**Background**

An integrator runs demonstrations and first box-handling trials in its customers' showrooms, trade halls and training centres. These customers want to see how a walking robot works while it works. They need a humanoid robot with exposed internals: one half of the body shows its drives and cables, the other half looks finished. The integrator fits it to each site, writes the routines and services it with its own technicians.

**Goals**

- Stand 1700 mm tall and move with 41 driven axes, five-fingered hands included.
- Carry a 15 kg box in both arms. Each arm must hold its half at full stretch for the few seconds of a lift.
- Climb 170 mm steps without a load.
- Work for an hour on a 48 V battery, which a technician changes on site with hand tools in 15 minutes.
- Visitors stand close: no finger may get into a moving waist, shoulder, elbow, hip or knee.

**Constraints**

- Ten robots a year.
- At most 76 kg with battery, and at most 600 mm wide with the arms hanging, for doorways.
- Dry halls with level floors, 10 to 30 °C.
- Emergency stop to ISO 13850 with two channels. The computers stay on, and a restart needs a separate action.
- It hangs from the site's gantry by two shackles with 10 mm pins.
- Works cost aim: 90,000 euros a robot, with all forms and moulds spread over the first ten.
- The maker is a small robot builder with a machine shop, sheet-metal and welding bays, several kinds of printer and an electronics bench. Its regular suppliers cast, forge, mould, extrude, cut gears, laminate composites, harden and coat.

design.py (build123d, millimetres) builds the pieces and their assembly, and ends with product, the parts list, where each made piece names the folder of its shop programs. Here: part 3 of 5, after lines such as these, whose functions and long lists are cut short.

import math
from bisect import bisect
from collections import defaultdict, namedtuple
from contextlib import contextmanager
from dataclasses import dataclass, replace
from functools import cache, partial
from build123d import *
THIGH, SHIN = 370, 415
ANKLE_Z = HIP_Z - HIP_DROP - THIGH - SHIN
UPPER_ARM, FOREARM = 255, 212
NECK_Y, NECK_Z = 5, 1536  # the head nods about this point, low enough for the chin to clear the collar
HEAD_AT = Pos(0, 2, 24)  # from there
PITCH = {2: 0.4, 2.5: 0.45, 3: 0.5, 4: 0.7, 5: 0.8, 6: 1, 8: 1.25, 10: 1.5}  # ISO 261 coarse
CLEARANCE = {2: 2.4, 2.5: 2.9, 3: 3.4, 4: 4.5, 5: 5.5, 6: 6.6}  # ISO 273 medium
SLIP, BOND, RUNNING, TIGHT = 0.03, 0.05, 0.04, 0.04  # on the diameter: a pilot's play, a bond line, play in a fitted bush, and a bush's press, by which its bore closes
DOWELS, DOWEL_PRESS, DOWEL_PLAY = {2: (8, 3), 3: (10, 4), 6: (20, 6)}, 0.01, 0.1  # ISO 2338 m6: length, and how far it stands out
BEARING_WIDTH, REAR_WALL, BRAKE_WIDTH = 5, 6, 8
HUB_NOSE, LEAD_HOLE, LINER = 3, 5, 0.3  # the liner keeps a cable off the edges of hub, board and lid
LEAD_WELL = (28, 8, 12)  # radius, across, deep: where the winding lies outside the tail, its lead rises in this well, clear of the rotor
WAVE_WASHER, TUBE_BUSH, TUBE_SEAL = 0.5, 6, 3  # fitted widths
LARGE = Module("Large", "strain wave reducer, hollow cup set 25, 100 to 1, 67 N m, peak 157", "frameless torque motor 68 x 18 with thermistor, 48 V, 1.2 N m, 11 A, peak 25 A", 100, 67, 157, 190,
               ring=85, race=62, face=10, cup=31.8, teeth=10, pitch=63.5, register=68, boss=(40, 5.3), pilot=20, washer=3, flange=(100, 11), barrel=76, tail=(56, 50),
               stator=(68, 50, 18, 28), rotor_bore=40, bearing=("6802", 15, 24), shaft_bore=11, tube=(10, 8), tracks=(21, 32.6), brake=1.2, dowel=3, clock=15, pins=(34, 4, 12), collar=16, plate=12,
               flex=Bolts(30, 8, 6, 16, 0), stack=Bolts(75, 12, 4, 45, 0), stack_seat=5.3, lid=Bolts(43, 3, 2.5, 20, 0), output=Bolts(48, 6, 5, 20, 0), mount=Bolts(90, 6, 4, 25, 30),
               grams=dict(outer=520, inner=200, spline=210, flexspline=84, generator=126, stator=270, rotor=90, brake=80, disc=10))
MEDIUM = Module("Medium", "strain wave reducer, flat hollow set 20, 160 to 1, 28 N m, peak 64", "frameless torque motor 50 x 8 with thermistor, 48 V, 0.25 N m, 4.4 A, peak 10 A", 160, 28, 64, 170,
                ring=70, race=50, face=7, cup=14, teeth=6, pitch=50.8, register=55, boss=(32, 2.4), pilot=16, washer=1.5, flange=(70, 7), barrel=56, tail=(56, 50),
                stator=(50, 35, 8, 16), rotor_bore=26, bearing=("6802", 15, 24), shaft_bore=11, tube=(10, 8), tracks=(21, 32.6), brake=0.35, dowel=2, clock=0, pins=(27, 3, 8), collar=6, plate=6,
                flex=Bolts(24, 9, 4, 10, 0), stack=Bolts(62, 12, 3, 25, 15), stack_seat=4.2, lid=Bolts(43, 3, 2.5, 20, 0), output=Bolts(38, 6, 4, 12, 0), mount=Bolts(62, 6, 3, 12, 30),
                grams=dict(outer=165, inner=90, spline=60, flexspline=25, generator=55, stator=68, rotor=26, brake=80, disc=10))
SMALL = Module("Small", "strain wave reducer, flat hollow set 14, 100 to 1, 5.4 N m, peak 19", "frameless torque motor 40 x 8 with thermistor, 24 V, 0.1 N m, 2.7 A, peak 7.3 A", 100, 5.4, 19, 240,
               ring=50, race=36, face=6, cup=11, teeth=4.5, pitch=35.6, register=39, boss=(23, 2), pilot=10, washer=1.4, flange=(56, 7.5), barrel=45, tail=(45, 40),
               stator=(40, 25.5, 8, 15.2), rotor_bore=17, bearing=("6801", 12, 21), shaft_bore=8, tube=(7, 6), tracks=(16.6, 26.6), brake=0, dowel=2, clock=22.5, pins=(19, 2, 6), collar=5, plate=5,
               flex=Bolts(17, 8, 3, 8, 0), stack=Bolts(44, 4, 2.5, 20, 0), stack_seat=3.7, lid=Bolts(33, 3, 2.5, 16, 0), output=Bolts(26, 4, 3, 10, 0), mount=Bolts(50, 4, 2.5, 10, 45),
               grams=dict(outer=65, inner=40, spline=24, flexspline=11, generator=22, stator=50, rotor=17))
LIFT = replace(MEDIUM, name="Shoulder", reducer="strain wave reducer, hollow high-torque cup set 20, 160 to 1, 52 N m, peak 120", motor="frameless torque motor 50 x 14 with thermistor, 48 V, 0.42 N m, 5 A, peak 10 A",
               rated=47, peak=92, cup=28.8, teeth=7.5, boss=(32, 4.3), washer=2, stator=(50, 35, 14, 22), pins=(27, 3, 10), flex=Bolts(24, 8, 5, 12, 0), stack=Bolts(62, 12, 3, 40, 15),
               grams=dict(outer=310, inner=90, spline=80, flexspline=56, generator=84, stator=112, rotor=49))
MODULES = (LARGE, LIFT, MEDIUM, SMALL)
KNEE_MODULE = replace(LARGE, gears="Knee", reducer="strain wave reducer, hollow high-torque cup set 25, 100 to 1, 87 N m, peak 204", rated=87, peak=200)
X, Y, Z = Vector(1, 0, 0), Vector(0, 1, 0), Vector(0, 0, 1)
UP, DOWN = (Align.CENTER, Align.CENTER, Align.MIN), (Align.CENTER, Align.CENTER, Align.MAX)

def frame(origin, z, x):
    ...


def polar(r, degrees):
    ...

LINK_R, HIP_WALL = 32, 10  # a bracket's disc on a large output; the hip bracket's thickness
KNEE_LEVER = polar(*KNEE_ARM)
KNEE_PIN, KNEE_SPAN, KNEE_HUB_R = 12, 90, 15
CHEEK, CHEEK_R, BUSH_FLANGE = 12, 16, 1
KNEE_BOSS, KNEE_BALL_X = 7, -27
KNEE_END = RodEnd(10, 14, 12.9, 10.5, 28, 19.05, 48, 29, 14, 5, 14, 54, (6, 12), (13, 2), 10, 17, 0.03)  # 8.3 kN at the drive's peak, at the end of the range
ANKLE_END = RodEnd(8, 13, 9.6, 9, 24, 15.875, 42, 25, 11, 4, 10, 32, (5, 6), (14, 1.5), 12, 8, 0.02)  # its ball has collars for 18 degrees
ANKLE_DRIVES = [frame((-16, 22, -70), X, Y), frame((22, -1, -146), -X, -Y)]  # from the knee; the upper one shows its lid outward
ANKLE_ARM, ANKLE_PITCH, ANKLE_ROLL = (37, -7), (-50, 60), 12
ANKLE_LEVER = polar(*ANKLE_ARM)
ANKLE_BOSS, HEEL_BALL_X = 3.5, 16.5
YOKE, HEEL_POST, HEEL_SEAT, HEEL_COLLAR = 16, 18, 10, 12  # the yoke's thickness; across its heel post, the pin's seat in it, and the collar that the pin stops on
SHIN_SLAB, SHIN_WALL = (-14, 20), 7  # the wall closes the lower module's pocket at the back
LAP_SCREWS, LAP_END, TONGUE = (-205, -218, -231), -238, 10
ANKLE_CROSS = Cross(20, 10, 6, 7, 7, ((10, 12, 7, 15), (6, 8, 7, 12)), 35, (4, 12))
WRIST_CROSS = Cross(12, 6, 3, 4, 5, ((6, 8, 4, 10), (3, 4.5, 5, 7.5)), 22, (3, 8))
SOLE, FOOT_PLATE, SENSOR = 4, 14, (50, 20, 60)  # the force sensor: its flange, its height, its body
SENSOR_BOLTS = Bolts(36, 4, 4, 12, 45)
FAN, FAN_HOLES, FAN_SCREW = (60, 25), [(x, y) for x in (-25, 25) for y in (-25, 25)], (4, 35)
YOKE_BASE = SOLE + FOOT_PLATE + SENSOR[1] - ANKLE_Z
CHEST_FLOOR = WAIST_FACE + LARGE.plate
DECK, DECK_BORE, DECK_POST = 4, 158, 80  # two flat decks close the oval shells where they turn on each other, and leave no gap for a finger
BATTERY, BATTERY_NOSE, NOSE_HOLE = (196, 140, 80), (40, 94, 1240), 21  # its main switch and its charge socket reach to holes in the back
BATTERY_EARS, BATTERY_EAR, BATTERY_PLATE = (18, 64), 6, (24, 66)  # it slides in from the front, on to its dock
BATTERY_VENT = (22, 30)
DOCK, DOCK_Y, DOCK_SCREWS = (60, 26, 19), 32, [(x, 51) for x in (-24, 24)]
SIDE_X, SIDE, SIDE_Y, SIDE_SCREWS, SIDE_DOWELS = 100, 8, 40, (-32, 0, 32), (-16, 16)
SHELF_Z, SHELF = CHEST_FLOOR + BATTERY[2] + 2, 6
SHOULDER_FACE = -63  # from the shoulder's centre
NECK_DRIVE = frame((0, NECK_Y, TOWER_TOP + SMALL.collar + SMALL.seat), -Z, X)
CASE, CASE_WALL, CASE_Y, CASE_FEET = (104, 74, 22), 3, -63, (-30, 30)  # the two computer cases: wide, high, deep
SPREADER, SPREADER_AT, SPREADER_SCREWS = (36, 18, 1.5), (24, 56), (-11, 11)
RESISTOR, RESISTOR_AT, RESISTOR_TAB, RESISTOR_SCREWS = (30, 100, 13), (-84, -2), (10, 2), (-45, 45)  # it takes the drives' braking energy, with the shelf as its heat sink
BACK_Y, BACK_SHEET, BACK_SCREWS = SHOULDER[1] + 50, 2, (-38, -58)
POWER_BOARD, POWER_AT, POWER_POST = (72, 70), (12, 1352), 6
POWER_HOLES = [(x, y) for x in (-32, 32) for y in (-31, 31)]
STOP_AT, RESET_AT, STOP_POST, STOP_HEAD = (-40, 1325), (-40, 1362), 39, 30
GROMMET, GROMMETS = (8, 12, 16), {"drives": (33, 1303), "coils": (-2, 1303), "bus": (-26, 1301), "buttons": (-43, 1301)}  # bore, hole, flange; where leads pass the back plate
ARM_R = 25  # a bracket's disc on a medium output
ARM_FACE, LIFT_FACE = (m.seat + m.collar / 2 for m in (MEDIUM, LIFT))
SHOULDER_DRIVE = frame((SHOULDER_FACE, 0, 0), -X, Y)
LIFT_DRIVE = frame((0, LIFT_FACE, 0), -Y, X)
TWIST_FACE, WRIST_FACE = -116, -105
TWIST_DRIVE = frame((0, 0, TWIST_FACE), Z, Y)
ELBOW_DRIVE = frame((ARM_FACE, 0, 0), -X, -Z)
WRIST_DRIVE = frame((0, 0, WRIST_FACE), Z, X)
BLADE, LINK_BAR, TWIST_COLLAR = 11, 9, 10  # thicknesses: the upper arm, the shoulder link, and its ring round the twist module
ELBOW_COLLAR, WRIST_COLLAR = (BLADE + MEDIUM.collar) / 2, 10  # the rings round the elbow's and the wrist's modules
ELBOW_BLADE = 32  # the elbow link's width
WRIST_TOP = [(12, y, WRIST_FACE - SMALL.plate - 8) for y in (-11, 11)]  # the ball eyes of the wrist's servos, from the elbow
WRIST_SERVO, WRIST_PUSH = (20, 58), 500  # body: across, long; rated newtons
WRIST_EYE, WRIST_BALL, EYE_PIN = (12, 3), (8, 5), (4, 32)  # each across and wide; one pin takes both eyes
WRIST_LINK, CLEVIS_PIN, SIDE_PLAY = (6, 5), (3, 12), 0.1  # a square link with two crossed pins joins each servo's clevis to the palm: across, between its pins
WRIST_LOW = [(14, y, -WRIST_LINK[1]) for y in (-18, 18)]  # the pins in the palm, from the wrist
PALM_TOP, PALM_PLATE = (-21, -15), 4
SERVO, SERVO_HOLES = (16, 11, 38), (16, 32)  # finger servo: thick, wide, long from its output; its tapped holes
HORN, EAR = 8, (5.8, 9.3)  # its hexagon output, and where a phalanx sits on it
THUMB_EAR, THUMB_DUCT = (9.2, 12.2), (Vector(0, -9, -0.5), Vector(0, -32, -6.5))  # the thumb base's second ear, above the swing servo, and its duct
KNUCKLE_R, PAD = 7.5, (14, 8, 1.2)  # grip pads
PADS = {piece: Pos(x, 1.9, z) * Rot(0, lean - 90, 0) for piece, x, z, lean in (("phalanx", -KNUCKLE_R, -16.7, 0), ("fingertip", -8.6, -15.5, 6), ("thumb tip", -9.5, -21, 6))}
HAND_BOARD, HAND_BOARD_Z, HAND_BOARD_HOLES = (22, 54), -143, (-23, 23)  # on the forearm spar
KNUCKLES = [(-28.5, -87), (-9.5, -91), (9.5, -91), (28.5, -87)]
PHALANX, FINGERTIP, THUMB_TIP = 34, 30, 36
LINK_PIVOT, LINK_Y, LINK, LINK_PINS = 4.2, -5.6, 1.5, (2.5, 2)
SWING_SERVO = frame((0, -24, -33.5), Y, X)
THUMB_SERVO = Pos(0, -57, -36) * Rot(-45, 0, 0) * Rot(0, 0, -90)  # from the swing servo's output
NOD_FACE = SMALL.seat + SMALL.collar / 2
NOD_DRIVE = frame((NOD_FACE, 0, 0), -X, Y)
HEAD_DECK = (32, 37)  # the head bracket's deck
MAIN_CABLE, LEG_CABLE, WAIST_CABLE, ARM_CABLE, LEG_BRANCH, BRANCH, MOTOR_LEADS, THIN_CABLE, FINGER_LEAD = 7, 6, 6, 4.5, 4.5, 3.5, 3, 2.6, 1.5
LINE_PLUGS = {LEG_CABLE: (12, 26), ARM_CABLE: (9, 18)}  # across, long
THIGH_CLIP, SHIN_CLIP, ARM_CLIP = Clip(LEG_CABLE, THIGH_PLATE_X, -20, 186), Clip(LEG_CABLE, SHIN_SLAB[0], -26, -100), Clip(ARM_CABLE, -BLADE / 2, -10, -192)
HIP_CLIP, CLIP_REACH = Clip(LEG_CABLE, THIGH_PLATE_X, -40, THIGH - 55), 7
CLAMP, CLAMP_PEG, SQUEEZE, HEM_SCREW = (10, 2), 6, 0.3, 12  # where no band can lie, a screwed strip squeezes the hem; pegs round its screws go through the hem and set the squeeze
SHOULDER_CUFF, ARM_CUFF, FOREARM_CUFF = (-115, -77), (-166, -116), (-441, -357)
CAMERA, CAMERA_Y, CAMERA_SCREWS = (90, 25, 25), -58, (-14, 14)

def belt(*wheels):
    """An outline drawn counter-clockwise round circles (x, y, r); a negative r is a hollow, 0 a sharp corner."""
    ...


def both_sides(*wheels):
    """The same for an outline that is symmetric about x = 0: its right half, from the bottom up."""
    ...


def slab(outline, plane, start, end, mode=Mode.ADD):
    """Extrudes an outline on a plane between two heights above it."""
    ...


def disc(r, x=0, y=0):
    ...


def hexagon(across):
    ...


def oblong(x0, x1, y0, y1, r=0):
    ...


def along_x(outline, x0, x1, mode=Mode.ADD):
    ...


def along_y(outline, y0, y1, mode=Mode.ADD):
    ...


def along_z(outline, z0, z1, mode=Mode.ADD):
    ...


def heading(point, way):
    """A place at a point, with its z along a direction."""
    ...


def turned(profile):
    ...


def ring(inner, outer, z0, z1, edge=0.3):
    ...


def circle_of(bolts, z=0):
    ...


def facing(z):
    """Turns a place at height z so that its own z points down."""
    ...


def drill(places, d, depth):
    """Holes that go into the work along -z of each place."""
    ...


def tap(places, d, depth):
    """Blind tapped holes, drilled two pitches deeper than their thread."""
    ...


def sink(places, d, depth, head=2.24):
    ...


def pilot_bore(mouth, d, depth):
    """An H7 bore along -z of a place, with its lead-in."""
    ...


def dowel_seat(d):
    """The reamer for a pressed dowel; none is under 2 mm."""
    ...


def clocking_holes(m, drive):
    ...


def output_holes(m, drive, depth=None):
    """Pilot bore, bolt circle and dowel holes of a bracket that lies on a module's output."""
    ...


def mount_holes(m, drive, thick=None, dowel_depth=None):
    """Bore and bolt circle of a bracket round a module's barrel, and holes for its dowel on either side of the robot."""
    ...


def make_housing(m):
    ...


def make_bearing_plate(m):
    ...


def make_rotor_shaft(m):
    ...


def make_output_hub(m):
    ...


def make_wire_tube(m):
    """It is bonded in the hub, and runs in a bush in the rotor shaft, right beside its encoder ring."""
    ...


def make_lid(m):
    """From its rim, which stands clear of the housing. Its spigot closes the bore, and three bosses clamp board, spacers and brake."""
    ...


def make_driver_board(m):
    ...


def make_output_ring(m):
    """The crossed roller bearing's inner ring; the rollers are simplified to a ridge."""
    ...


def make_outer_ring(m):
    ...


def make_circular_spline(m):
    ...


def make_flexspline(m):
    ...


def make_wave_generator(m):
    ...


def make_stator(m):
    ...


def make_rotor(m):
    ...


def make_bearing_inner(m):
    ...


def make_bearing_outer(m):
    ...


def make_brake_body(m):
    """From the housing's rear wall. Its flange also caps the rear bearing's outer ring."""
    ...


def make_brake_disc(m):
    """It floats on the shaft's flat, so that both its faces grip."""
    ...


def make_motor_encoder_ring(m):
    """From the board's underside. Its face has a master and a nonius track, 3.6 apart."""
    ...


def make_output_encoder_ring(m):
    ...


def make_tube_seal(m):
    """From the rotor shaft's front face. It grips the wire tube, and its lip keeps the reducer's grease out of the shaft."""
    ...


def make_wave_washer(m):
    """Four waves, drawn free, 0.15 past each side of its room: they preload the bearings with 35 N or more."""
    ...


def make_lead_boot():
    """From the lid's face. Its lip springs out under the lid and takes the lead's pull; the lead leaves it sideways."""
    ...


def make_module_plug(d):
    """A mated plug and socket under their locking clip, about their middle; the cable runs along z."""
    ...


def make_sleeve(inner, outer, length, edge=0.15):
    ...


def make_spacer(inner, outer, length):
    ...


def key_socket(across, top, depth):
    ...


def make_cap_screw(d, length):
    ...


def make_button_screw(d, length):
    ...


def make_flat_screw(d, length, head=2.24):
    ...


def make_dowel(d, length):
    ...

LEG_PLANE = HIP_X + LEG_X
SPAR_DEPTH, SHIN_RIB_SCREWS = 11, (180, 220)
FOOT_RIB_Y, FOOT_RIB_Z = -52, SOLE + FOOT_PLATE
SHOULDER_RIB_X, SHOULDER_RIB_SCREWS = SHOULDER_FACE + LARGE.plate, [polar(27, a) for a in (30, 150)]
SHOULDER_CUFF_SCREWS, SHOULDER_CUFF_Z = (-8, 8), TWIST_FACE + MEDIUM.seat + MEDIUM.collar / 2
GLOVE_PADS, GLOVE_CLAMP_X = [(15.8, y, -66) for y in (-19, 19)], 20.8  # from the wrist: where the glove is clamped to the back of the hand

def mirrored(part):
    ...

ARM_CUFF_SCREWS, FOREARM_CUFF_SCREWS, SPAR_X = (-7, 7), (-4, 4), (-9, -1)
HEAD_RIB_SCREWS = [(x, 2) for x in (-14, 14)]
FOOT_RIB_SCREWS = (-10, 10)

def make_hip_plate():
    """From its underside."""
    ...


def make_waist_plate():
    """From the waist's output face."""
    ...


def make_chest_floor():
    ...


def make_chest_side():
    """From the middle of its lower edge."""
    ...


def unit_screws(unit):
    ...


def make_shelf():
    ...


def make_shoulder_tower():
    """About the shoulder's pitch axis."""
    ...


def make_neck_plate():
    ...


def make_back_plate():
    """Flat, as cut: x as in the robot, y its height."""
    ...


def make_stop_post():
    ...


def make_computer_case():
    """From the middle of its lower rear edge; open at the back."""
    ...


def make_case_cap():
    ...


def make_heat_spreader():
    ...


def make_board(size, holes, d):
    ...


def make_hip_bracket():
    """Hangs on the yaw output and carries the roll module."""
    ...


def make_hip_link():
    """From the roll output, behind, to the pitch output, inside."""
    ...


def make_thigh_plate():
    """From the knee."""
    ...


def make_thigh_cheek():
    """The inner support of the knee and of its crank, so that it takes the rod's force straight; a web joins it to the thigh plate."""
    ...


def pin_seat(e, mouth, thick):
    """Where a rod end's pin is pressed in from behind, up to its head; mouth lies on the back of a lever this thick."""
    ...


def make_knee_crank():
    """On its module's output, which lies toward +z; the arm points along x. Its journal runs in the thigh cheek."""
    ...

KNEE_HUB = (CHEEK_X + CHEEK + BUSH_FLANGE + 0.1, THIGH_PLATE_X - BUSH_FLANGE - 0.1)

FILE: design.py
def make_shin_carrier():
    """From the knee: its hub and lever, and the seats of both ankle modules."""
    (_, ya, za), (_, yb, zb) = (tuple(d.position) for d in ANKLE_DRIVES)
    lever, pocket = KNEE_BALL_X + KNEE_END.width / 2, MEDIUM.ring + 2
    with BuildPart() as carrier:
        along_x(belt((0, 0, KNEE_HUB_R), (-22, -60, 12), (-6, zb, 37), (-39, -202, -22), (-11, LAP_END + 6, 6), (11, LAP_END + 6, 6), (39, -202, -22), (yb + SHIN_WALL, zb, pocket / 2), (ya, za, 35), (29, -22, -12)), *SHIN_SLAB)
        along_x(disc(KNEE_HUB_R), *KNEE_HUB)
        along_x(belt((0, 0, KNEE_HUB_R), (*KNEE_LEVER, 12), (-40, -3, -22), (-20, -60, 12)), lever + 2, 10)
        along_x(disc(KNEE_END.neck / 2, *KNEE_LEVER), lever, lever + 2)
        for drive in ANKLE_DRIVES:
            drill([drive * Pos(0, 0, MEDIUM.seat)], pocket, 60)
            mount_holes(MEDIUM, drive)
        along_x(both_sides((0, LAP_END - 20, SPAR_DEPTH + SLIP / 2), (0, LAP_SCREWS[0], SPAR_DEPTH + SLIP / 2)), -TONGUE / 2, SHIN_SLAB[1], Mode.SUBTRACT)  # its walls take the spar's bending
        drill([heading((0, 0, z), X) for z in LAP_SCREWS], 5, -SHIN_SLAB[0])
        drill([heading((KNEE_HUB[1], 0, 0), X)], KNEE_PIN + 2, KNEE_SPAN)
        pin_seat(KNEE_END, heading((10, *KNEE_LEVER), X), 10 - lever)
        tap([heading((SHIN_CLIP.face, SHIN_CLIP.y, SHIN_CLIP.z), -X)], 3, 7)
    return carrier.part


def make_shin_spar():
    """From the ankle; it ends in the fork for the cross."""
    c, lap, top = ANKLE_CROSS, SHIN + LAP_END, SHIN + LAP_SCREWS[0] + SPAR_DEPTH
    wide = c.gap / 2 + c.cheek
    with BuildPart() as spar:
        along_x(both_sides((0, 0, SPAR_DEPTH), (0, top - SPAR_DEPTH, SPAR_DEPTH)), -wide, wide)
        along_y(both_sides((wide, -20, 0), (wide - 8, 38, 8), (22, 66, -12), (10, top + 1, 0)), -20, 20, Mode.INTERSECT)
        along_y(oblong(-c.gap / 2, c.gap / 2, -30, 32, 6.5), -20, 20, Mode.SUBTRACT)
        for way in (-1, 1):
            along_x(oblong(-20, 20, lap - 0.5, top + 1), *sorted((way * TONGUE / 2, way * wide)), Mode.SUBTRACT)
        along_x(disc(ANKLE_END.head / 2 + 4, *polar(ANKLE_ARM[0] + 1, ANKLE_PITCH[1] - 4)), -wide, wide, Mode.SUBTRACT)  # the heel's rod ends come here on tiptoe
        for z0, z1 in ((72, 100), (120, 140)):
            along_x(oblong(-4.5, 4.5, z0, z1, 4.49), -wide, wide, Mode.SUBTRACT)
        drill([heading((TONGUE / 2, 0, SHIN + z), X) for z in LAP_SCREWS], CLEARANCE[5], TONGUE)
        drill([heading((wide, 0, 0), X)], c.bushes[0][1], 2 * wide)
        drill([heading((0, SPAR_DEPTH, z - ANKLE_Z), Y) for z in SHIN_RIB_SCREWS], 3, 2 * SPAR_DEPTH)
    return spar.part


def make_ankle_crank():
    """On its module's output, which lies toward +z; the arm points along x."""
    arm, thick = ANKLE_ARM[0], MEDIUM.plate + ANKLE_BOSS - 0.1  # the ball bears on its pin's shoulder
    with BuildPart() as crank:
        along_z(belt((0, 0, ARM_R), (arm, 0, 10)), -MEDIUM.plate, 0)
        along_z(disc(10, arm), -thick, -MEDIUM.plate)
        pilot_bore(Pos(), MEDIUM.pilot, MEDIUM.plate)
        clocking_holes(MEDIUM, Pos())
        sink([p * facing(-MEDIUM.plate) for p in circle_of(MEDIUM.output)], MEDIUM.output.d, MEDIUM.plate)
        pin_seat(ANKLE_END, Pos(arm, 0, 0), MEDIUM.plate + ANKLE_BOSS)
    return crank.part


def make_ankle_yoke():
    """From the ankle: the lugs for the cross, and the heel post for both rods."""
    c, base, (y, z) = ANKLE_CROSS, YOKE_BASE + 6, ANKLE_LEVER
    inner, outer = c.gap / 2, c.gap / 2 + c.lug
    with BuildPart() as yoke:
        along_z(disc(SENSOR[0] / 2), YOKE_BASE, base)
        along_x(belt((-23, base, 0), (-23, YOKE_BASE, 0), (25.5, YOKE_BASE, 0), (25.5, base, 0), (y, z, HEEL_POST / 2), (21.5, -10, -4.5), (outer - 2, 6, 2), (inner, 8, 0), (inner - 4.5, -11, -4.5), (4.5 - inner, -11, -4.5), (-inner, 8, 0), (2 - outer, 6, 2),
                     (-outer - 4.5, base + 4.5, -4.5)), -YOKE / 2, YOKE / 2)
        along_z(disc(40) - disc(SENSOR[0] / 2), YOKE_BASE, base, Mode.SUBTRACT)
        drill([heading((YOKE / 2, y, z), X)], HEEL_SEAT, YOKE)
        drill([heading((0, -30, 0), -Y)], c.bushes[1][1], 30 + outer + 2.5)
        drill(circle_of(SENSOR_BOLTS, base), CLEARANCE[4], 6)
    return yoke.part


def block_half(c):
    return c.gap / 2 - BUSH_FLANGE - 0.1


def make_cross_block(c):
    half = block_half(c)
    with BuildPart() as block:
        along_z(oblong(-half, half, -half, half), -0.4 * c.gap, 0.4 * c.gap)
        drill([heading((half, 0, 0), X)], c.big, c.gap)
        drill([heading((0, half, 0), Y)], c.small, c.gap)
    return block.part


def cross_pin_profile(c):
    return ring(0, c.big - 0.02, -c.gap / 2 - c.cheek, c.gap / 2 + c.cheek, 0.5)[1:3] + [(0, c.gap / 2 + c.cheek), (0, -c.gap / 2 - c.cheek)]


def make_cross_pin(c):
    """The big pin. A dowel passes through it and the block, and a set screw in its end locks both."""
    with BuildPart() as pin:
        turned(cross_pin_profile(c))
        drill([heading((0, c.big, 0), Y)], c.small + 0.1, 2 * c.big)
        tap([Pos(0, 0, c.gap / 2 + c.cheek)], c.lock[0], c.gap / 2 + c.cheek + c.small / 2)
    return pin.part


def make_foot_plate():
    """From its underside, below the ankle."""
    with BuildPart() as plate:
        along_z(belt((0, -138, 25), (6, -98, 29), (0, 27, 27), (-6, -98, 29)), 0, FOOT_PLATE)
        pocket = [(10, -146, 6.5), (21, -104, 8), (20, -72, 6.5), (10, -72, 6.5)]
        for wheels in (pocket, [(-x, y, r) for x, y, r in pocket[::-1]]):
            along_z(belt(*wheels), 4, FOOT_PLATE, Mode.SUBTRACT)
        along_z(oblong(-14, 14, 29, 46, 6.5), 4, FOOT_PLATE, Mode.SUBTRACT)
        sink([p * facing(0) for p in circle_of(SENSOR_BOLTS)], 4, FOOT_PLATE)
        tap([Pos(x, FOOT_RIB_Y, FOOT_PLATE) for x in FOOT_RIB_SCREWS], 3, 7)
    return plate.part

def make_sole():
    with BuildPart() as sole:
        along_z(belt((0, -143, 28), (9, -90, 32), (0, 30, 31), (-9, -90, 32)), 0, SOLE)
        drill(circle_of(SENSOR_BOLTS, SOLE), 10, SOLE)  # for the force sensor's screws
    return sole.part


def make_tie_rod(e, length):
    with BuildPart() as rod:
        Cylinder(e.rod / 2, length, align=UP)
        tap([Pos(0, 0, length), facing(0)], e.d, 2 * e.d + 3)
    return rod.part


# ================================================================ arm and neck: milled
def make_shoulder_bracket():
    """Sits on the pitch output and carries the roll module."""
    x, half = SHOULDER_FACE + LARGE.plate, MEDIUM.collar / 2
    with BuildPart() as bracket:
        along_x(disc(LINK_R), SHOULDER_FACE, x)
        along_y(belt((0, 0, 35), (x, LINK_R, 0), (x, -LINK_R, 0)), -6, 6)
        for y in (-6, half):
            along_y(disc(36) + oblong(-25, 40, -40, 40), y, y + 6 - half, Mode.SUBTRACT)
        along_y(oblong(x, x + 9, -6, 6, 3.5), -6, 6, Mode.SUBTRACT)  # the cable comes out here
        output_holes(LARGE, SHOULDER_DRIVE, LARGE.plate + 3.5)
        mount_holes(LIFT, LIFT_DRIVE)
        drill([heading((x, y, z), X) for y, z in SHOULDER_RIB_SCREWS], 3, LARGE.plate)
    return bracket.part


def make_shoulder_link():
    """From the roll output, in a blended crank under that module, down to the twist module."""
    z, top, back = TWIST_FACE + MEDIUM.seat, TWIST_FACE + MEDIUM.seat + TWIST_COLLAR, LIFT_FACE + LIFT.plate
    with BuildPart() as link:
        along_x(belt((-35, z, 0), (ARM_FACE + LINK_BAR, z, 0), (ARM_FACE + LINK_BAR + 15, -69, -15), (LIFT_FACE + LINK_BAR - 15, -37, 15), (back + 8, -17, -8), (back, ARM_R, 0), (LIFT_FACE, ARM_R, 0),
                     (LIFT_FACE - 6.5, -35, -6.5), (ARM_FACE + 8, -53, 8), (ARM_FACE - 3.1, top + 3.1, -3.1), (-35, top, 0)), -35, 35)
        with BuildPart(mode=Mode.PRIVATE) as outline:
            along_y(both_sides((18, top, 0), (26.5, -21, -8.5), (0, 0, ARM_R)), ARM_FACE - 4, 70)
            along_z(both_sides((0, 0, 35), (24.5, ARM_FACE + 3.6, -6.5), (18, ARM_FACE + LINK_BAR, 0)), z, top)
        add(outline.part, mode=Mode.INTERSECT)
        pilot_bore(LIFT_DRIVE, LIFT.pilot, LINK_BAR)
        clocking_holes(LIFT, LIFT_DRIVE)
        sink([LIFT_DRIVE * p * facing(-LIFT.plate) for p in circle_of(LIFT.output)], LIFT.output.d, LIFT.plate)
        mount_holes(MEDIUM, TWIST_DRIVE, TWIST_COLLAR)
        tap([heading((x, ARM_FACE + LINK_BAR, SHOULDER_CUFF_Z), Y) for x in SHOULDER_CUFF_SCREWS], 3, 7)
    return link.part


def make_upper_arm():
    """From the twist output down to the elbow module."""
    top, half = TWIST_FACE - MEDIUM.plate, MEDIUM.collar / 2
    with BuildPart() as link:
        along_z(disc(ARM_R), top, TWIST_FACE)
        along_x(both_sides((0, -UPPER_ARM, 35), (26, 35 - UPPER_ARM, -7.5), (ARM_R, top, 0)), -BLADE / 2, BLADE / 2)
        along_x(oblong(-40, 40, -UPPER_ARM - 40, -UPPER_ARM) + disc(36, 0, -UPPER_ARM), half, BLADE / 2, Mode.SUBTRACT)
        along_x(oblong(-7, 7, top - 32, top, 3.5), -BLADE, BLADE, Mode.SUBTRACT)  # the cable comes out here
        output_holes(MEDIUM, TWIST_DRIVE * Rot(0, 0, 90), MEDIUM.plate + 3.5)
        mount_holes(MEDIUM, Pos(0, 0, -UPPER_ARM) * ELBOW_DRIVE, ELBOW_COLLAR)
        drill([heading((BLADE / 2, y, ARM_CUFF[0] + 6), X) for y in ARM_CUFF_SCREWS] + [heading((BLADE / 2, s * ARM_CLIP.y, ARM_CLIP.z), X) for s in (-1, 1)], 3, BLADE)
    return link.part


def make_elbow_link():
    """From the elbow output down to the wrist's twist module."""
    z, x1, half = WRIST_FACE + SMALL.seat, ARM_FACE + MEDIUM.plate, ELBOW_BLADE / 2
    with BuildPart() as link:
        along_y(belt((24, z + WRIST_COLLAR, 0), (32, z + WRIST_COLLAR, 0), (x1 - 6, -40, 6), (x1, ARM_R, 0), (ARM_FACE, ARM_R, 0), (ARM_FACE - 3.5, -35.5, -3.5), (27.5, -44, 3.5)), -ARM_R, ARM_R)
        along_x(both_sides((half, z, 0), (half + 13, -52, -13), (0, 0, ARM_R)), 0, x1, Mode.INTERSECT)
        along_z(belt((0, 0, 28), (32, -half, 0), (32, half, 0)), z, z + WRIST_COLLAR)
        output_holes(MEDIUM, ELBOW_DRIVE)
        sink([ELBOW_DRIVE * p * facing(-MEDIUM.plate) for p in circle_of(MEDIUM.output)], MEDIUM.output.d, MEDIUM.plate)
        mount_holes(SMALL, WRIST_DRIVE, WRIST_COLLAR, DOWELS[SMALL.dowel][1] + 1)
    return link.part


def make_forearm_spar():
    """From the elbow: on the twist output, with the wrist's fork at its end."""
    c, top, end = WRIST_CROSS, WRIST_FACE - SMALL.plate, -FOREARM
    wide, root = c.gap / 2 + c.cheek, 3.1
    with BuildPart() as spar:
        along_y(belt((0, end, 5.7), (2.2, end + 16, 3.5), (SPAR_X[1] + 6.5, end + 29, -6.5), (SPAR_X[1], top, 0), (SPAR_X[0], top, 0), (SPAR_X[0] + 5, end + 22, 5), (-9.2, end + 11, -3.5)), -wide, wide)
        along_x(oblong(-c.gap / 2, c.gap / 2, end - 20, end + 15, 3.5), -20, 20, Mode.SUBTRACT)
        along_y(oblong(SPAR_X[1], SPAR_X[1] + root, top - root, top) - disc(root, SPAR_X[1] + root, top - root), -wide, wide)
        for y in (-1, 1):
            along_x(oblong(*sorted((y * 8, y * 20)), end + 44, top, 3.5), -20, 20, Mode.SUBTRACT)
        (x, y, z), half, gap = WRIST_TOP[1], EYE_PIN[1] / 2, (WRIST_BALL[1] + SIDE_PLAY) / 2
        along_y(belt((x, z, 4.5), (x + 4.5, top + 1, 0), (x - 4.5 - root, top + 1, 0), (x - 4.6 - root, top, 0), (x - 4.5 - root, top - root, -root)), -half, half)
        for middle, room in ((-y, gap), (0, 5.5), (y, gap)):  # a fork for each servo's eye
            along_x(oblong(middle - room, middle + room, z - 10, top, 2.52), SPAR_X[1], x + 5, Mode.SUBTRACT)
        drill([heading((x, half, z), Y)], dowel_seat(EYE_PIN[0]), 2 * half)
        along_z(disc(24), top, WRIST_FACE)
        output_holes(SMALL, WRIST_DRIVE, SMALL.plate + 3.5)
        drill([heading((0, wide, end), Y)], c.bushes[0][1], 2 * wide)
        drill([heading((SPAR_X[1], y, FOREARM_CUFF[0] + UPPER_ARM + 6), X) for y in FOREARM_CUFF_SCREWS], 3, SPAR_X[1] - SPAR_X[0])
        drill([heading((SPAR_X[1], 0, HAND_BOARD_Z + z), X) for z in HAND_BOARD_HOLES], 2.5, SPAR_X[1] - SPAR_X[0])
    return spar.part


def servo_screws():
    return [(y, z + h) for y, z in KNUCKLES for h in SERVO_HOLES] + [(SWING_SERVO.position.Y + h, SWING_SERVO.position.Z) for h in SERVO_HOLES]


def make_palm():
    """From the wrist; the back of the hand lies toward +x."""
    c, x0, x1 = WRIST_CROSS, SERVO[0] / 2, SERVO[0] / 2 + PALM_PLATE
    with BuildPart() as palm:
        along_x(both_sides((29, -76, 4), (29, -44, 4), (22.2, PALM_TOP[0] - 2, -2), (22.8, PALM_TOP[0] + 0.1, 0)), x0, x1)
        pivot, inner = -SWING_SERVO.position.Y, 4 - c.gap / 2 - c.lug  # of the thumb, on either hand
        along_z(belt((19, -21, 1.5), (19, 21, 1.5), (0, pivot, 4.5), (inner, 17, 4), (inner, -17, 4), (0, -pivot, 4.5)), *PALM_TOP)
        drill([Pos(0, y, PALM_TOP[1]) for y in (-pivot, pivot)], dowel_seat(3), PALM_TOP[1] - PALM_TOP[0])
        for x in (-c.gap / 2 - c.lug, c.gap / 2):
            along_x(both_sides((5, PALM_TOP[1], 0), (0, 0, 5)), x, x + c.lug)
        half, gap = CLEVIS_PIN[1] / 2, (WRIST_LINK[0] + SIDE_PLAY) / 2
        for x, y, z in WRIST_LOW:  # a fork for each servo's link
            for way in (-1, 1):
                along_x(Pos(y, 0) * both_sides((3.5, PALM_TOP[1], 0), (0, z, 3.5)), *sorted((x + way * gap, x + way * half)))
            drill([heading((x + half, y, z), X)], dowel_seat(CLEVIS_PIN[0]), 2 * half)
        for x, y, z in GLOVE_PADS:
            along_x(disc(CLAMP[0] / 2, y, z), x1, x)
        drill([heading((20, y, z), X) for _, y, z in GLOVE_PADS], 3, 20 - x0)
        drill([heading((20, 0, 0), X)], c.bushes[1][1], 40)
        drill([Pos(-2, 14 * s, PALM_TOP[1]) for s in (-1, 1)], 6, PALM_TOP[1] - PALM_TOP[0])  # cables
        sink([heading((x1, y, z), X) for y, z in servo_screws()], 2, PALM_PLATE, 1.9)
    return palm.part


def make_wrist_link():
    """From the palm's pin, which lies along x, up to the clevis's. At the servo's peak each pin bears on it with 56 MPa."""
    half, rise = WRIST_LINK[0] / 2, WRIST_LINK[1]
    with BuildPart() as link:
        along_z(oblong(-half, half, -half, half), -half, rise + half)
        drill([heading((half, 0, 0), X), heading((0, half, rise), Y)], CLEVIS_PIN[0] + SLIP, 2 * half)
    return link.part


def make_neck_post():
    """From the nod axis."""
    foot = NECK_DRIVE.position.Z - NECK_Z
    with BuildPart() as post:
        along_z(disc(18), foot, foot + SMALL.plate)
        along_x(both_sides((18, foot + SMALL.plate, 0), (19, -34, -8), (0, 0, 28)), -5, 5)
        for x in (-5, SMALL.collar / 2):
            along_x(oblong(-40, 40, 0, 40) + disc(29), x, x + 5 - SMALL.collar / 2, Mode.SUBTRACT)
        along_x(oblong(-6, 6, foot + SMALL.plate, -35, 3.5), -5, 5, Mode.SUBTRACT)  # the cable comes out here
        output_holes(SMALL, frame((0, 0, foot), -Z, X + Y), SMALL.plate + 3.5)
        mount_holes(SMALL, NOD_DRIVE)
    return post.part


def make_head_bracket():
    x1, nod = NOD_FACE + SMALL.plate, HEAD_AT.inverse() * NOD_DRIVE
    _, y, z = nod.position
    with BuildPart() as bracket:
        deck = belt((-17, 15, 5), (-17, CAMERA_Y - 3, 5), (17, CAMERA_Y - 3, 5), (x1, -26, 0), (x1, 20, 0))
        along_x(belt((y, z, 18), (20, HEAD_DECK[0], 0), (20, HEAD_DECK[1], 0), (-45, HEAD_DECK[1], 0), (-45, HEAD_DECK[0], 0), (-30, HEAD_DECK[0] - 6.5, -6.5)), NOD_FACE, x1)
        along_z(deck, z - 20, HEAD_DECK[1], Mode.INTERSECT)
        along_z(deck, *HEAD_DECK)
        output_holes(SMALL, nod)
        along_z(oblong(-14, 14, -40, -12, 6.5), *HEAD_DECK, Mode.SUBTRACT)
        drill([Pos(x, CAMERA_Y, HEAD_DECK[1]) for x in CAMERA_SCREWS], CLEARANCE[3], SMALL.plate)
        drill([Pos(x, y, HEAD_DECK[1]) for x, y in HEAD_RIB_SCREWS], 3, SMALL.plate)
    return bracket.part


# ================================================================ fingers, each about its knuckle: it bends about y, toward -x
FINGER_Y = (-SERVO[1] / 2, EAR[1])
MIDDLE_Y, FORK_PLAY = (-2, 5), 0.3  # the fingertip's tongue, between the two ears of the phalanx
LINK_EAR, PIN_SUNK = 3.3, 0.6  # the ear on the link's side is small, so that the link's pin swings round it


def rounded_finger(outline, radius):
    with BuildPart(mode=Mode.PRIVATE) as blank:
        along_y(outline, *FINGER_Y)
        fillet([e for f in blank.faces().filter_by(Axis.Y) for e in f.edges()], radius)
    add(blank.part)


def horn_socket():
    """The ear on a servo's hexagon, and room for the servo's nose."""
    along_y(oblong(-12, 12, -SERVO[0] / 2 - 0.6, 12), FINGER_Y[0], EAR[0], Mode.SUBTRACT)
    along_y(disc(7), *EAR)
    along_y(hexagon(HORN + 0.1), *EAR, Mode.SUBTRACT)


def pad_recess(piece):
    slab(oblong(-PAD[0] / 2 - 0.2, PAD[0] / 2 + 0.2, -PAD[1] / 2 - 0.2, PAD[1] / 2 + 0.2, 2), Plane(PADS[piece]), 0, 3, Mode.SUBTRACT)


def make_phalanx():
    """It ends in a fork. With 100 N in the link, the pin bears on the nearer ear with 13 MPa."""
    throat = 9.2 - PHALANX
    with BuildPart() as phalanx:
        rounded_finger(belt((0, 0, KNUCKLE_R), (0, -PHALANX, KNUCKLE_R)), 2.5)
        horn_socket()
        along_y(oblong(-12, 12, -PHALANX - 12, throat), FINGER_Y[0], MIDDLE_Y[1] + FORK_PLAY, Mode.SUBTRACT)
        neck = belt((-LINK_EAR, -PHALANX, 0), (1.1, -PHALANX, 0), (1.1, throat, 0), (-4.8, throat, 0))
        along_y(disc(LINK_EAR, 0, -PHALANX) + neck, FINGER_Y[0], MIDDLE_Y[0] - FORK_PLAY)
        drill([heading((0, EAR[1], -PHALANX), Y)], 3.1, FINGER_Y[1] - FINGER_Y[0])
        drill([heading((0, EAR[1], -PHALANX), Y)], 5.4, PIN_SUNK + 0.1)
    return phalanx.part


def make_fingertip():
    """About the middle joint."""
    room = LINK_EAR + FORK_PLAY
    with BuildPart() as tip:
        rounded_finger(belt((0, 0, KNUCKLE_R), (-4, 6 - FINGERTIP, 6.2), (0.5, -13, 7)), 4.5)
        along_y(oblong(-12, 12, -KNUCKLE_R - 0.9, 12), MIDDLE_Y[1], EAR[1], Mode.SUBTRACT)
        along_y(belt((0, 0, 5), (LINK_PIVOT, LINK_PIVOT, 2.7)), FINGER_Y[0], MIDDLE_Y[1])
        along_y(belt((0, 0, room), (-12, room, 0), (-12, -6, 0)) + oblong(-12, 1.5, 0, 12), FINGER_Y[0], MIDDLE_Y[0], Mode.SUBTRACT)
        drill([heading((0, MIDDLE_Y[1], 0), Y)], 2.9, 12)
        drill([heading((LINK_PIVOT, MIDDLE_Y[1], LINK_PIVOT), Y)], 1.9, 12)
        pad_recess("fingertip")
    return tip.part


def make_thumb_tip():
    with BuildPart() as tip:
        rounded_finger(belt((0, 0, 8), (-4, 7 - THUMB_TIP, 7), (1, -15, 8)), 4.5)
        horn_socket()
        pad_recess("thumb tip")
    return tip.part


def make_thumb_base():
    """About the swing servo's output: a fork round that servo, and a deep web to the sleeve round the thumb's own."""
    with BuildPart() as base:
        with BuildPart(mode=Mode.PRIVATE) as case:
            along_z(oblong(-SERVO[0] / 2 - 2, SERVO[0] / 2 + 3, -SERVO[1] / 2 - 2.5, SERVO[1] / 2 + 2.5, 4), 11, SERVO[2] + 3)
            fillet(case.edges().group_by(Axis.Z)[-1], 2.5)
        add(THUMB_SERVO * case.part)
        along_z(belt((0, 0, 7.5), (-5, -29, 1.5), (5, -29, 1.5)), -EAR[1], -EAR[0])
        along_z(belt((0, 0, 5), (-5, -14, 0), (5, -14, 0)), *THUMB_EAR)
        along_x(belt((-SERVO[0] / 2 - 2, -EAR[1], 0), (-SERVO[0] / 2 - 2, THUMB_EAR[1], 0), (-14, THUMB_EAR[1], 0), (-37, -2, 0), (-26, -EAR[1], 0)), -5, 5)
        drill([Pos(0, 0, THUMB_EAR[1])], 3.2, THUMB_EAR[1] - THUMB_EAR[0])
        drill([heading(THUMB_DUCT[0], THUMB_DUCT[0] - THUMB_DUCT[1])], 3, 26)  # the servo's lead
        slab(oblong(-SERVO[0] / 2 - 0.3, SERVO[0] / 2, -SERVO[1] / 2 - 0.2, SERVO[1] / 2 + 0.2), Plane(THUMB_SERVO), 0, SERVO[2] + 0.3, Mode.SUBTRACT)
        along_z(hexagon(HORN + 0.1), -EAR[1], -EAR[0], Mode.SUBTRACT)
        sink([THUMB_SERVO * heading((SERVO[0] / 2 + 3, 0, z), X) for z in SERVO_HOLES], 2, 3, 1.9)
    return base.part


LINK_LENGTH = math.hypot(2 * LINK_PIVOT, PHALANX)


def make_finger_link(stock=0):
    with BuildPart() as link:
        along_z(belt((0, 0, 2.6), (LINK_LENGTH, 0, 2.6)), 0, LINK)
        for x, d in zip((0, LINK_LENGTH), LINK_PINS):
            drill([Pos(x, 0, LINK)], d + 0.1 - stock, LINK)
    return link.part


# ================================================================ bought units
def make_finger_pad():
    with BuildPart() as pad:
        along_z(oblong(-PAD[0] / 2, PAD[0] / 2, -PAD[1] / 2, PAD[1] / 2, 2), 0, PAD[2])
    return pad.part


def make_finger_servo():
    half = SERVO[0] / 2
    with BuildPart() as case:
        along_y(belt((0, 0, half), (half - 1, SERVO[2] - 1, 1), (1 - half, SERVO[2] - 1, 1)), -SERVO[1] / 2, SERVO[1] / 2)
        drill([heading((0, SERVO[1] / 2, 0), Y)], 6.04, 8)
        drill([heading((half, 0, z), X) for z in SERVO_HOLES], 2, SERVO[0])
        drill([heading((x * LINK_PIVOT, -SERVO[1] / 2, LINK_PIVOT), -Y) for x in (-1, 1)], 2, 7)
    return case.part


def make_finger_servo_output():
    with BuildPart() as horn:
        along_y(disc(3), SERVO[1] / 2 - 7.9, EAR[0] - 0.25)
        along_y(disc(5.5), EAR[0] - 0.25, EAR[0])
        along_y(hexagon(HORN), EAR[0], EAR[1] - 0.1)
        drill([heading((0, EAR[1], 0), Y)], 2, 7)
    return horn.part


def make_wrist_servo():
    """A linear servo's case, from its ball down; the closed eye's axis is y."""
    r, long, eye_, half = WRIST_SERVO[0] / 2, WRIST_SERVO[1], WRIST_EYE[0] / 2, WRIST_EYE[1] / 2
    with BuildPart() as case:
        turned([(0, -7), (r, -7, 1), (r, -7 - long, 1), (3.03, -7 - long), (3.03, -16), (0, -16)])
        along_y(both_sides((eye_, -7, 0), (0, 0, eye_)), -half, half)
        Sphere(WRIST_BALL[0] / 2 + 0.02, mode=Mode.SUBTRACT)
    return case.part


def make_wrist_servo_ball():
    with BuildPart() as ball:
        Sphere(WRIST_BALL[0] / 2)
        Cylinder(*WRIST_BALL, mode=Mode.INTERSECT)
        Hole(EYE_PIN[0] / 2 + 0.01)
    return ball.part


def make_wrist_servo_rod():
    """From its clevis's pin, which lies along y, up."""
    half, gap = CLEVIS_PIN[1] / 2, (WRIST_LINK[0] + SIDE_PLAY) / 2
    with BuildPart() as rod:
        along_y(both_sides((0, 0, 2.8), (3.2, 7.5, 0)), -half, half)
        along_z(oblong(-half, half, -gap, gap), -half, 4.6, Mode.SUBTRACT)
        along_z(disc(3), 7.5, WRIST_SERVO[1])
        drill([heading((0, half, 0), Y)], dowel_seat(CLEVIS_PIN[0]), 2 * half)
    return rod.part


def make_rod_end(e):
    """From the ball's centre; the eye's axis is y, the stud points down."""
    with BuildPart() as end:
        along_y(belt((0, 0, e.head / 2), (-e.d / 2, -e.head * 0.75, 0), (e.d / 2, -e.head * 0.75, 0)), -e.eye / 2, e.eye / 2)
        turned([(0, -e.reach), (e.d / 2, -e.reach, 0.5), (e.d / 2, -e.head / 2), (0, -e.head / 2)])
        Sphere(e.ball / 2 + 0.02, mode=Mode.SUBTRACT)
    return end.part


def make_rod_end_ball(e):
    with BuildPart() as ball:
        Sphere(e.ball / 2)
        along_z(disc(e.ball), -e.width / 2, e.width / 2, Mode.INTERSECT)
        Cylinder(e.neck / 2, e.width)
        Hole(e.d / 2 + 0.01)
    return ball.part


def make_knee_pin():
    """ISO 7379 shoulder screw."""
    with BuildPart() as screw:
        r = (KNEE_PIN - SLIP) / 2
        turned([(0, -KNEE_SPAN - 16), (5, -KNEE_SPAN - 16, 0.8), (5, -KNEE_SPAN), (r, -KNEE_SPAN, 0.3), (r, 0), (9, 0), (9, 9, 0.8), (0, 9)])
        key_socket(6, 9, 5)
    return screw.part


def make_force_sensor():
    with BuildPart() as sensor:
        r, body = SENSOR[0] / 2, SENSOR[2] / 2
        turned([(0, 0), (body, 0, 0.5), (body, 16, 1), (r - 1, 16), (r - 1, 17), (r, 17), (r, SENSOR[1], 0.5), (0, SENSOR[1])])
        drill(circle_of(SENSOR_BOLTS, SENSOR[1]), 4, SENSOR[1])
    return sensor.part


def dock_nose(play):
    return oblong(-20 - play, 20 + play, -15 - play, -5 + play, 4)


def make_battery():
    wide, deep, high = BATTERY
    with BuildPart() as pack:
        along_z(oblong(-wide / 2, wide / 2, -deep / 2, deep / 2, 20), 0, high)
        for x in (-74, -64, -54, 54, 64, 74):  # cooling ribs
            along_z(oblong(x - 2.5, x + 2.5, -deep / 2, 3 - deep / 2), 10, high - 10, Mode.SUBTRACT)
        along_y(oblong(-44, 44, 6, 52, 3), -deep / 2, 1 - deep / 2, Mode.SUBTRACT)  # a panel, with a recess to pull it by
        along_y(oblong(-41, -1, 12, 32, 6), -deep / 2, 14 - deep / 2, Mode.SUBTRACT)
        along_y(Pos(*BATTERY_VENT) * (disc(10) - disc(8) + disc(6)), -deep / 2, 1 - deep / 2)  # the round cap of its pressure vent
        along_y(oblong(-6, 6, -6, 12, 5), -8, deep / 2, Mode.SUBTRACT)  # the waist cable's way
        along_y(oblong(-DOCK[0] / 2 - 1, DOCK[0] / 2 + 1, high - DOCK[2] + 1, high), DOCK_Y - 0.5, deep / 2, Mode.SUBTRACT)
        along_y(Pos(0, SHELF_Z - CHEST_FLOOR - 1) * dock_nose(0.3), DOCK_Y - 9, DOCK_Y, Mode.SUBTRACT)
        x, y, z = BATTERY_NOSE
        for way in (-1, 1):
            along_y(disc(NOSE_HOLE / 2 - 1, way * x, z - CHEST_FLOOR), deep / 2, y)
            drill([heading((way * x, y, z - CHEST_FLOOR), Y)], 12, 8 if way > 0 else 0.5)
            for level in BATTERY_EARS:
                along_y(oblong(*sorted((way * (wide / 2 - 4), way * (SIDE_X + SIDE))), level - 5, level + 5, 2), -SIDE_Y - BATTERY_EAR, -SIDE_Y)
                drill([heading((way * (SIDE_X + SIDE / 2), -SIDE_Y, level), Y)], CLEARANCE[4], BATTERY_EAR)
        drill(battery_plate_screws(0), 3, 8)
    return pack.part


def battery_plate_screws(out):
    return [heading((BATTERY_PLATE[0] + x, -BATTERY[1] / 2 - out, BATTERY_PLATE[1]), -Y) for x in SPREADER_SCREWS]


def make_battery_dock():
    """From the shelf's underside; its nose holds the contacts."""
    with BuildPart() as dock:
        along_z(oblong(-DOCK[0] / 2, DOCK[0] / 2, DOCK_Y, DOCK_Y + DOCK[1], 2), -DOCK[2], 0)
        along_y(Pos(0, -1) * dock_nose(0), DOCK_Y - 8, DOCK_Y)
        chamfer(dock.faces().sort_by(Axis.Y)[0].edges(), 1)
        drill([Pos(x, y, 0) for x, y in DOCK_SCREWS], 3, 8)
    return dock.part


def make_deck_post():
    with BuildPart() as post:
        along_z(hexagon(7), 0, DECK_POST)
        turned([(0, -8), (2, -8, 0.4), (2, 0), (0, 0)])
        drill([Pos(0, 0, DECK_POST)], 4, 10)
    return post.part


def make_fan():
    half, deep = FAN[0] / 2, FAN[1]
    with BuildPart() as fan:
        along_z(oblong(-half, half, -half, half, 3) - disc(half - 1), 0, deep)
        Cylinder(half / 2, deep - 1, align=UP)
        with PolarLocations(0.73 * half, 4):
            Box(half / 2, 2.5, 2, align=UP)
        with Locations((0, 0, deep / 2)), PolarLocations(0.67 * half, 7):
            Box(half / 2, 16, 1, rotation=(50, 0, 0))
        drill([Pos(a, b, deep) for a, b in FAN_HOLES], CLEARANCE[FAN_SCREW[0]], deep)
    return fan.part


def make_line_plug(d):
    """A mated plug and socket with their coupling ring, about their middle."""
    r, half = LINE_PLUGS[d][0] / 2, LINE_PLUGS[d][1] / 2
    with BuildPart() as plug:
        turned([(d / 2, -half), (r - 1, -half, 0.8), (r - 1, -3), (r, -3, 0.3), (r, 3, 0.3), (r - 1, 3), (r - 1, half, 0.8), (d / 2, half)])
    return plug.part


def make_potted_unit(unit):
    long, wide, high = unit.size
    with BuildPart() as box:
        along_z(oblong(-long / 2, long / 2, -wide / 2, wide / 2, 3), 0, high)
        chamfer(box.edges().group_by(Axis.Z)[-1], 1)
        drill(unit_screws(unit), 3, 8)
    return box.part


def make_braking_resistor():
    (wide, long, high), (tab, thick) = RESISTOR, RESISTOR_TAB
    with BuildPart() as resistor:
        along_z(oblong(-wide / 2, wide / 2, -long / 2, long / 2, 2), 0, thick)
        along_z(oblong(-wide / 2, wide / 2, tab - long / 2, long / 2 - tab), 0, high)
        with Locations((0, 0, high)), GridLocations(4, 0, 6, 1):  # ribs
            Box(2, long, 1, align=DOWN, mode=Mode.SUBTRACT)
        drill([Pos(0, y, thick) for y in RESISTOR_SCREWS], CLEARANCE[3], thick)
    return resistor.part


def make_computer():
    """A carrier board with its heat plate, in the case's frame."""
    y = CASE_WALL - CASE[2]
    with BuildPart() as computer:
        along_y(oblong(-46, 46, 44, 68, 3), y, y + 11)
        along_y(oblong(-46, 46, 11, 68, 3), y + 11, y + 13)
        for x in range(-40, 41, 10):
            along_y(oblong(x - 1, x + 1, 14, 44), y + 3, y + 11)
        along_y(oblong(-38, 38, 56, 66), y + 13, y + 18.5)  # sockets
        drill([heading((SPREADER_AT[0] + x, y, SPREADER_AT[1]), -Y) for x in SPREADER_SCREWS], 3, 8)
    return computer.part


def make_camera():
    with BuildPart() as camera:
        along_y(oblong(-CAMERA[0] / 2, CAMERA[0] / 2, 0, CAMERA[1], 10), -CAMERA[2] / 2, CAMERA[2] / 2)
        drill([heading((x, -CAMERA[2] / 2, CAMERA[1] / 2), -Y) for x in (-30, -12, 18, 32)], 9, 1)
        drill([Pos(x, 0, 0) * facing(0) for x in CAMERA_SCREWS], 3, 8)
    return camera.part


def make_grommet():
    """It is pushed in until its tapered lip springs out behind the plate."""
    bore, hole, flange = (d / 2 for d in GROMMET)
    with BuildPart() as grommet:
        turned([(bore, -3, 0.3), (hole - 0.8, -3), (hole + 0.7, -0.5), (hole + 0.7, 0), (hole, 0), (hole, BACK_SHEET), (flange, BACK_SHEET), (flange, BACK_SHEET + 2, 1), (bore, BACK_SHEET + 2, 0.5)])
    return grommet.part


def make_clip(d):
    """From its screw's hole; the cable runs along y."""
    with BuildPart() as clip:
        along_y(disc(d / 2 + 1, CLIP_REACH, d / 2 + 1), -4, 4)
        along_z(oblong(-4, CLIP_REACH, -4, 4), 0, 2)
        along_y(disc(d / 2, CLIP_REACH, d / 2 + 1), -4, 4, Mode.SUBTRACT)
        drill([Pos(0, 0, 2)], CLEARANCE[3], 2)
    return clip.part


def make_stop_button():
    """From its collar's seat."""
    with BuildPart() as button:
        turned([(0, -30), (7.4, -30), (7.4, -10), (8, -10), (8, 0), (10, 0), (10, 9, 0.5), (5.03, 9), (5.03, -2), (0, -2)])
    return button.part


def make_stop_head():
    with BuildPart() as head:
        turned([(0, 2.1), (5, 2.1), (5, 13.1), (STOP_HEAD / 2, 13.1), (STOP_HEAD / 2, 22, 3), (0, 24)])
    return head.part


def make_reset_head():
    with BuildPart() as head:
        turned([(0, 0.1), (5, 0.1), (5, 11, 0.5), (0, 11)])
    return head.part


# ================================================================ the pieces
Piece = namedtuple("Piece", "make entry symmetry")  # symmetry: the piece's own mirror plane, so that both sides can share it
PIECES = {}
ACROSS_X, ACROSS_Y, ACROSS_LEG = ("x", 0), ("y", 0), ("x", LEG_PLANE)
HARD, PLAIN, STEEL = "aluminium 7075-T6", "aluminium 6061-T6", "alloy steel 42CrMo4"
NICKEL, SILVER, DARK, COPPER = "nickel steel", "#b4b7bd aluminium", "#74777d aluminium", "#b5623a aluminium"
WHITE, GREY, CHARCOAL, BLACK = "#f1f1f3", "#a2a4aa", "#55565e", "#0c0c0f"
SIDES = {1: "left", -1: "right"}


def made(name, make, material, finish, symmetry=ACROSS_Y):
    PIECES[name] = Piece(make, {"folder": name.lower().replace(" ", "_"), "material": material, "finish": finish}, symmetry)


def handed(name, make, left, right=None, make_right=None):
    """A left piece and its mirror image; left and right are (material, finish)."""
    made(f"Left {name}", make, *left, ACROSS_X)
    made(f"Right {name}", lambda: mirrored((make_right or make)()), *(right or left), ACROSS_X)


def bought(name, make, what, finish="steel", material="steel", grams=None, threads=None, symmetry=ACROSS_Y, flexible=False):
    entry = {"bought": what, "finish": finish, "material": material, "grams": grams, "threads": threads, "flexible": flexible}
    PIECES[name] = Piece(make, {k: v for k, v in entry.items() if v}, symmetry)
    return name


def standard(name, make, what):
    PIECES[name] = Piece(make, {"bought": what}, ACROSS_Y)
    return name


def threads(places, d, length, male=False, pitch=None):
    """Threads of a bought piece; each runs from its place along -z."""
    return [{"male": male, "d": d, "pitch": pitch or PITCH[d], "from": xyz(p.position), "to": xyz((p * Pos(0, 0, -length)).position)} for p in places]


def xyz(v):
    return [round(c, 5) + 0.0 for c in v]


def cap(d, length):
    return standard(f"Cap screw M{d}x{length}", partial(make_cap_screw, d, length), f"ISO4762 M{d}x{length}")


def button(d, length):
    return standard(f"Button screw M{d}x{length}", partial(make_button_screw, d, length), f"ISO7380 M{d}x{length}")


def flat(d, length):
    return standard(f"Countersunk screw M{d}x{length}", partial(make_flat_screw, d, length), f"ISO10642 M{d}x{length}")


def dowel_pin(d, length):
    return standard(f"Dowel {d}x{length}", partial(make_dowel, dowel_seat(d) + DOWEL_PRESS, length), f"ISO2338 {d}x{length}")


def shared(m, what):
    """All but the small modules share what lies behind the motor."""
    return f"{'Small' if m is SMALL else 'Joint'} {what}"


for size in MODULES:
    for label, maker, stuff, look in (("housing", make_housing, HARD, SILVER), ("bearing plate", make_bearing_plate, STEEL, NICKEL), ("rotor shaft", make_rotor_shaft, STEEL, "steel"),
                                      ("output hub", make_output_hub, STEEL, NICKEL), ("wire tube", make_wire_tube, "stainless steel 304", "stainless steel")):
        if (size, label) != (LIFT, "bearing plate"):  # it takes the medium one
            made(f"{size.name} {label}", partial(maker, size), stuff, look)
    roller = f"sealed crossed roller bearing with bolt holes, {size.pilot} x {size.ring} x {size.spline_end - size.teeth + 1:.1f}"
    bought(f"{size.name} outer ring", partial(make_outer_ring, size), roller, grams=size.grams["outer"])
    bought(f"{size.name} output ring", partial(make_output_ring, size), roller, grams=size.grams["inner"],
           threads=[t for b in (size.output, size.flex) for t in threads(circle_of(b, size.face), b.d, size.face)])
    liner = size.tube[1] - 2 * LINER, size.tube[1] - BOND, round(size.length + HUB_NOSE + 0.5, 1)
    bought(f"{size.name} cable liner", partial(make_sleeve, *liner, edge=0.1), f"nylon tube {size.tube[1]} x {liner[0]}, cut to {liner[2]}", "black plastic", "nylon")
    bought(f"{size.name} stator", partial(make_stator, size), size.motor, "copper", grams=size.grams["stator"])
    bought(f"{size.name} rotor", partial(make_rotor, size), size.motor, "blackened steel", grams=size.grams["rotor"])
for size in (*MODULES, KNEE_MODULE):
    for label, maker, key in (("circular spline", make_circular_spline, "spline"), ("flexspline", make_flexspline, "flexspline"), ("wave generator", make_wave_generator, "generator")):
        bought(f"{size.gears or size.name} {label}", partial(maker, size), size.reducer, grams=size.grams[key])

for size in (LARGE, SMALL):
    made(shared(size, "lid"), partial(make_lid, size), PLAIN, COPPER)
    made(shared(size, "driver board"), partial(make_driver_board, size), "FR4", "green")
    standard(shared(size, "bearing inner"), partial(make_bearing_inner, size), f"BEARING {size.bearing[0]}")
    standard(shared(size, "bearing outer"), partial(make_bearing_outer, size), f"BEARING {size.bearing[0]}")
    bought(shared(size, "motor encoder ring"), partial(make_motor_encoder_ring, size), f"magnetic encoder ring on a shaft-end hub, axial, master and nonius track, {size.stub} x {size.tracks[1]}", "blackened steel", grams=5)
    bought(shared(size, "output encoder ring"), partial(make_output_encoder_ring, size), f"magnetic encoder ring on a shaft-end hub, axial, master and nonius track, {size.tube[0]} x {size.tracks[0]}", "blackened steel", grams=2)
    bought(shared(size, "board spacer"), partial(make_spacer, 2.7, 5, size.spacer), f"spacer 2.7 x 5 x {size.spacer}", "brass", "brass")
    bought(shared(size, "wave washer"), partial(make_wave_washer, size), f"wave washer for a {size.bearing[2]} mm bearing seat, four waves, 0.3 thick", "blackened steel", "spring steel", flexible=True)
    bought(shared(size, "tube bush"), partial(make_sleeve, size.tube[0] + RUNNING + TIGHT, size.shaft_bore + TIGHT, TUBE_BUSH, 0.1),
           f"dry-running polymer bush {size.tube[0]} x {size.shaft_bore} x {TUBE_BUSH}", "grey plastic", "plastic")
    bought(shared(size, "tube seal"), partial(make_tube_seal, size), f"V-ring seal for a {size.tube[0]} mm shaft, FKM", "black rubber", "rubber")
bought("Lead grommet", partial(make_sleeve, MOTOR_LEADS + 0.2, LEAD_HOLE + 0.1, REAR_WALL), f"silicone cable sleeve {MOTOR_LEADS + 0.2} x {LEAD_HOLE} x {REAR_WALL}", "black rubber", "silicone")
bought("Well grommet", partial(make_sleeve, MOTOR_LEADS + 1, LEAD_WELL[1] + 0.1, 3), f"silicone cable sleeve {MOTOR_LEADS + 1} x {LEAD_WELL[1]} x 3", "black rubber", "silicone")
bought("Lead boot", make_lead_boot, "angled snap-in strain relief, overmoulded on its lead", "black rubber", "rubber", 1)
for across in (LEG_BRANCH, BRANCH):
    bought(f"Module plug {across}", partial(make_module_plug, across), f"XT30 (2+2) cable plug and socket for a {across} mm cable, keyed, with locking clip, 15 A, peak 30", "black plastic", "plastic", 5)
BRAKES = {LARGE.brake: "Brake", MEDIUM.brake: "Light brake"}
for torque, label in BRAKES.items():
    what = f"spring-applied disc brake 49 x 8, {torque} N m, 48 V 5 W to open, 1.3 W to hold"
    bought(f"{label} body", partial(make_brake_body, LARGE), what, "blackened steel", grams=LARGE.grams["brake"])
    bought(f"{label} disc", partial(make_brake_disc, LARGE), what, grams=LARGE.grams["disc"])

# the frame
for label, maker, stuff, plane in (
        ("Hip plate", make_hip_plate, HARD, ACROSS_X), ("Waist plate", make_waist_plate, STEEL, ACROSS_X), ("Chest floor", make_chest_floor, PLAIN, ACROSS_X),
        ("Chest side", make_chest_side, PLAIN, ACROSS_X), ("Shelf", make_shelf, PLAIN, ACROSS_X), ("Shoulder tower", make_shoulder_tower, HARD, ACROSS_X),
        ("Neck plate", make_neck_plate, PLAIN, ACROSS_X), ("Computer case", make_computer_case, PLAIN, ACROSS_X), ("Back plate", make_back_plate, "aluminium 5052-H32", ACROSS_X),
        ("Hip bracket", make_hip_bracket, STEEL, ACROSS_X), ("Thigh plate", make_thigh_plate, HARD, ACROSS_Y), ("Thigh cheek", make_thigh_cheek, HARD, ACROSS_Y),
        ("Knee crank", make_knee_crank, STEEL, ACROSS_Y), ("Shin spar", make_shin_spar, STEEL, ACROSS_X), ("Ankle crank", make_ankle_crank, STEEL, ACROSS_Y),
        ("Ankle yoke", make_ankle_yoke, STEEL, ACROSS_X), ("Foot plate", make_foot_plate, HARD, ACROSS_X), ("Shoulder bracket", make_shoulder_bracket, STEEL, ACROSS_Y),
        ("Shoulder link", make_shoulder_link, STEEL, ACROSS_X), ("Upper arm", make_upper_arm, HARD, ACROSS_Y), ("Elbow link", make_elbow_link, HARD, ACROSS_Y),
        ("Forearm spar", make_forearm_spar, HARD, ACROSS_Y), ("Palm", make_palm, HARD, ACROSS_Y), ("Neck post", make_neck_post, PLAIN, ACROSS_X), ("Head bracket", make_head_bracket, PLAIN, ACROSS_Y)):
    made(label, maker, stuff, NICKEL if stuff == STEEL else SILVER, plane)
handed("hip link", make_hip_link, (STEEL, NICKEL))
handed("shin carrier", make_shin_carrier, (HARD, SILVER))
made("Heat spreader", make_heat_spreader, "copper", "copper")
made("Stop post", make_stop_post, "acetal (POM)", f"{BLACK} plastic", ACROSS_X)
made("Case cap", make_case_cap, "copper", "copper")
made("Power board", partial(make_board, POWER_BOARD, POWER_HOLES, 3.2), "FR4", "green")
made("Hand board", partial(make_board, HAND_BOARD, [(0, y) for y in HAND_BOARD_HOLES], 2.7), "FR4", "green", ACROSS_X)
made("Sole", make_sole, "rubber NBR", f"{GREY} rubber", ACROSS_X)
made("Finger link", make_finger_link, "stainless steel 304", "stainless steel")
for label, cross in (("Ankle", ANKLE_CROSS), ("Wrist", WRIST_CROSS)):
    made(f"{label} cross block", partial(make_cross_block, cross), STEEL, "steel")
    made(f"{label} cross pin", partial(make_cross_pin, cross), STEEL, "steel")
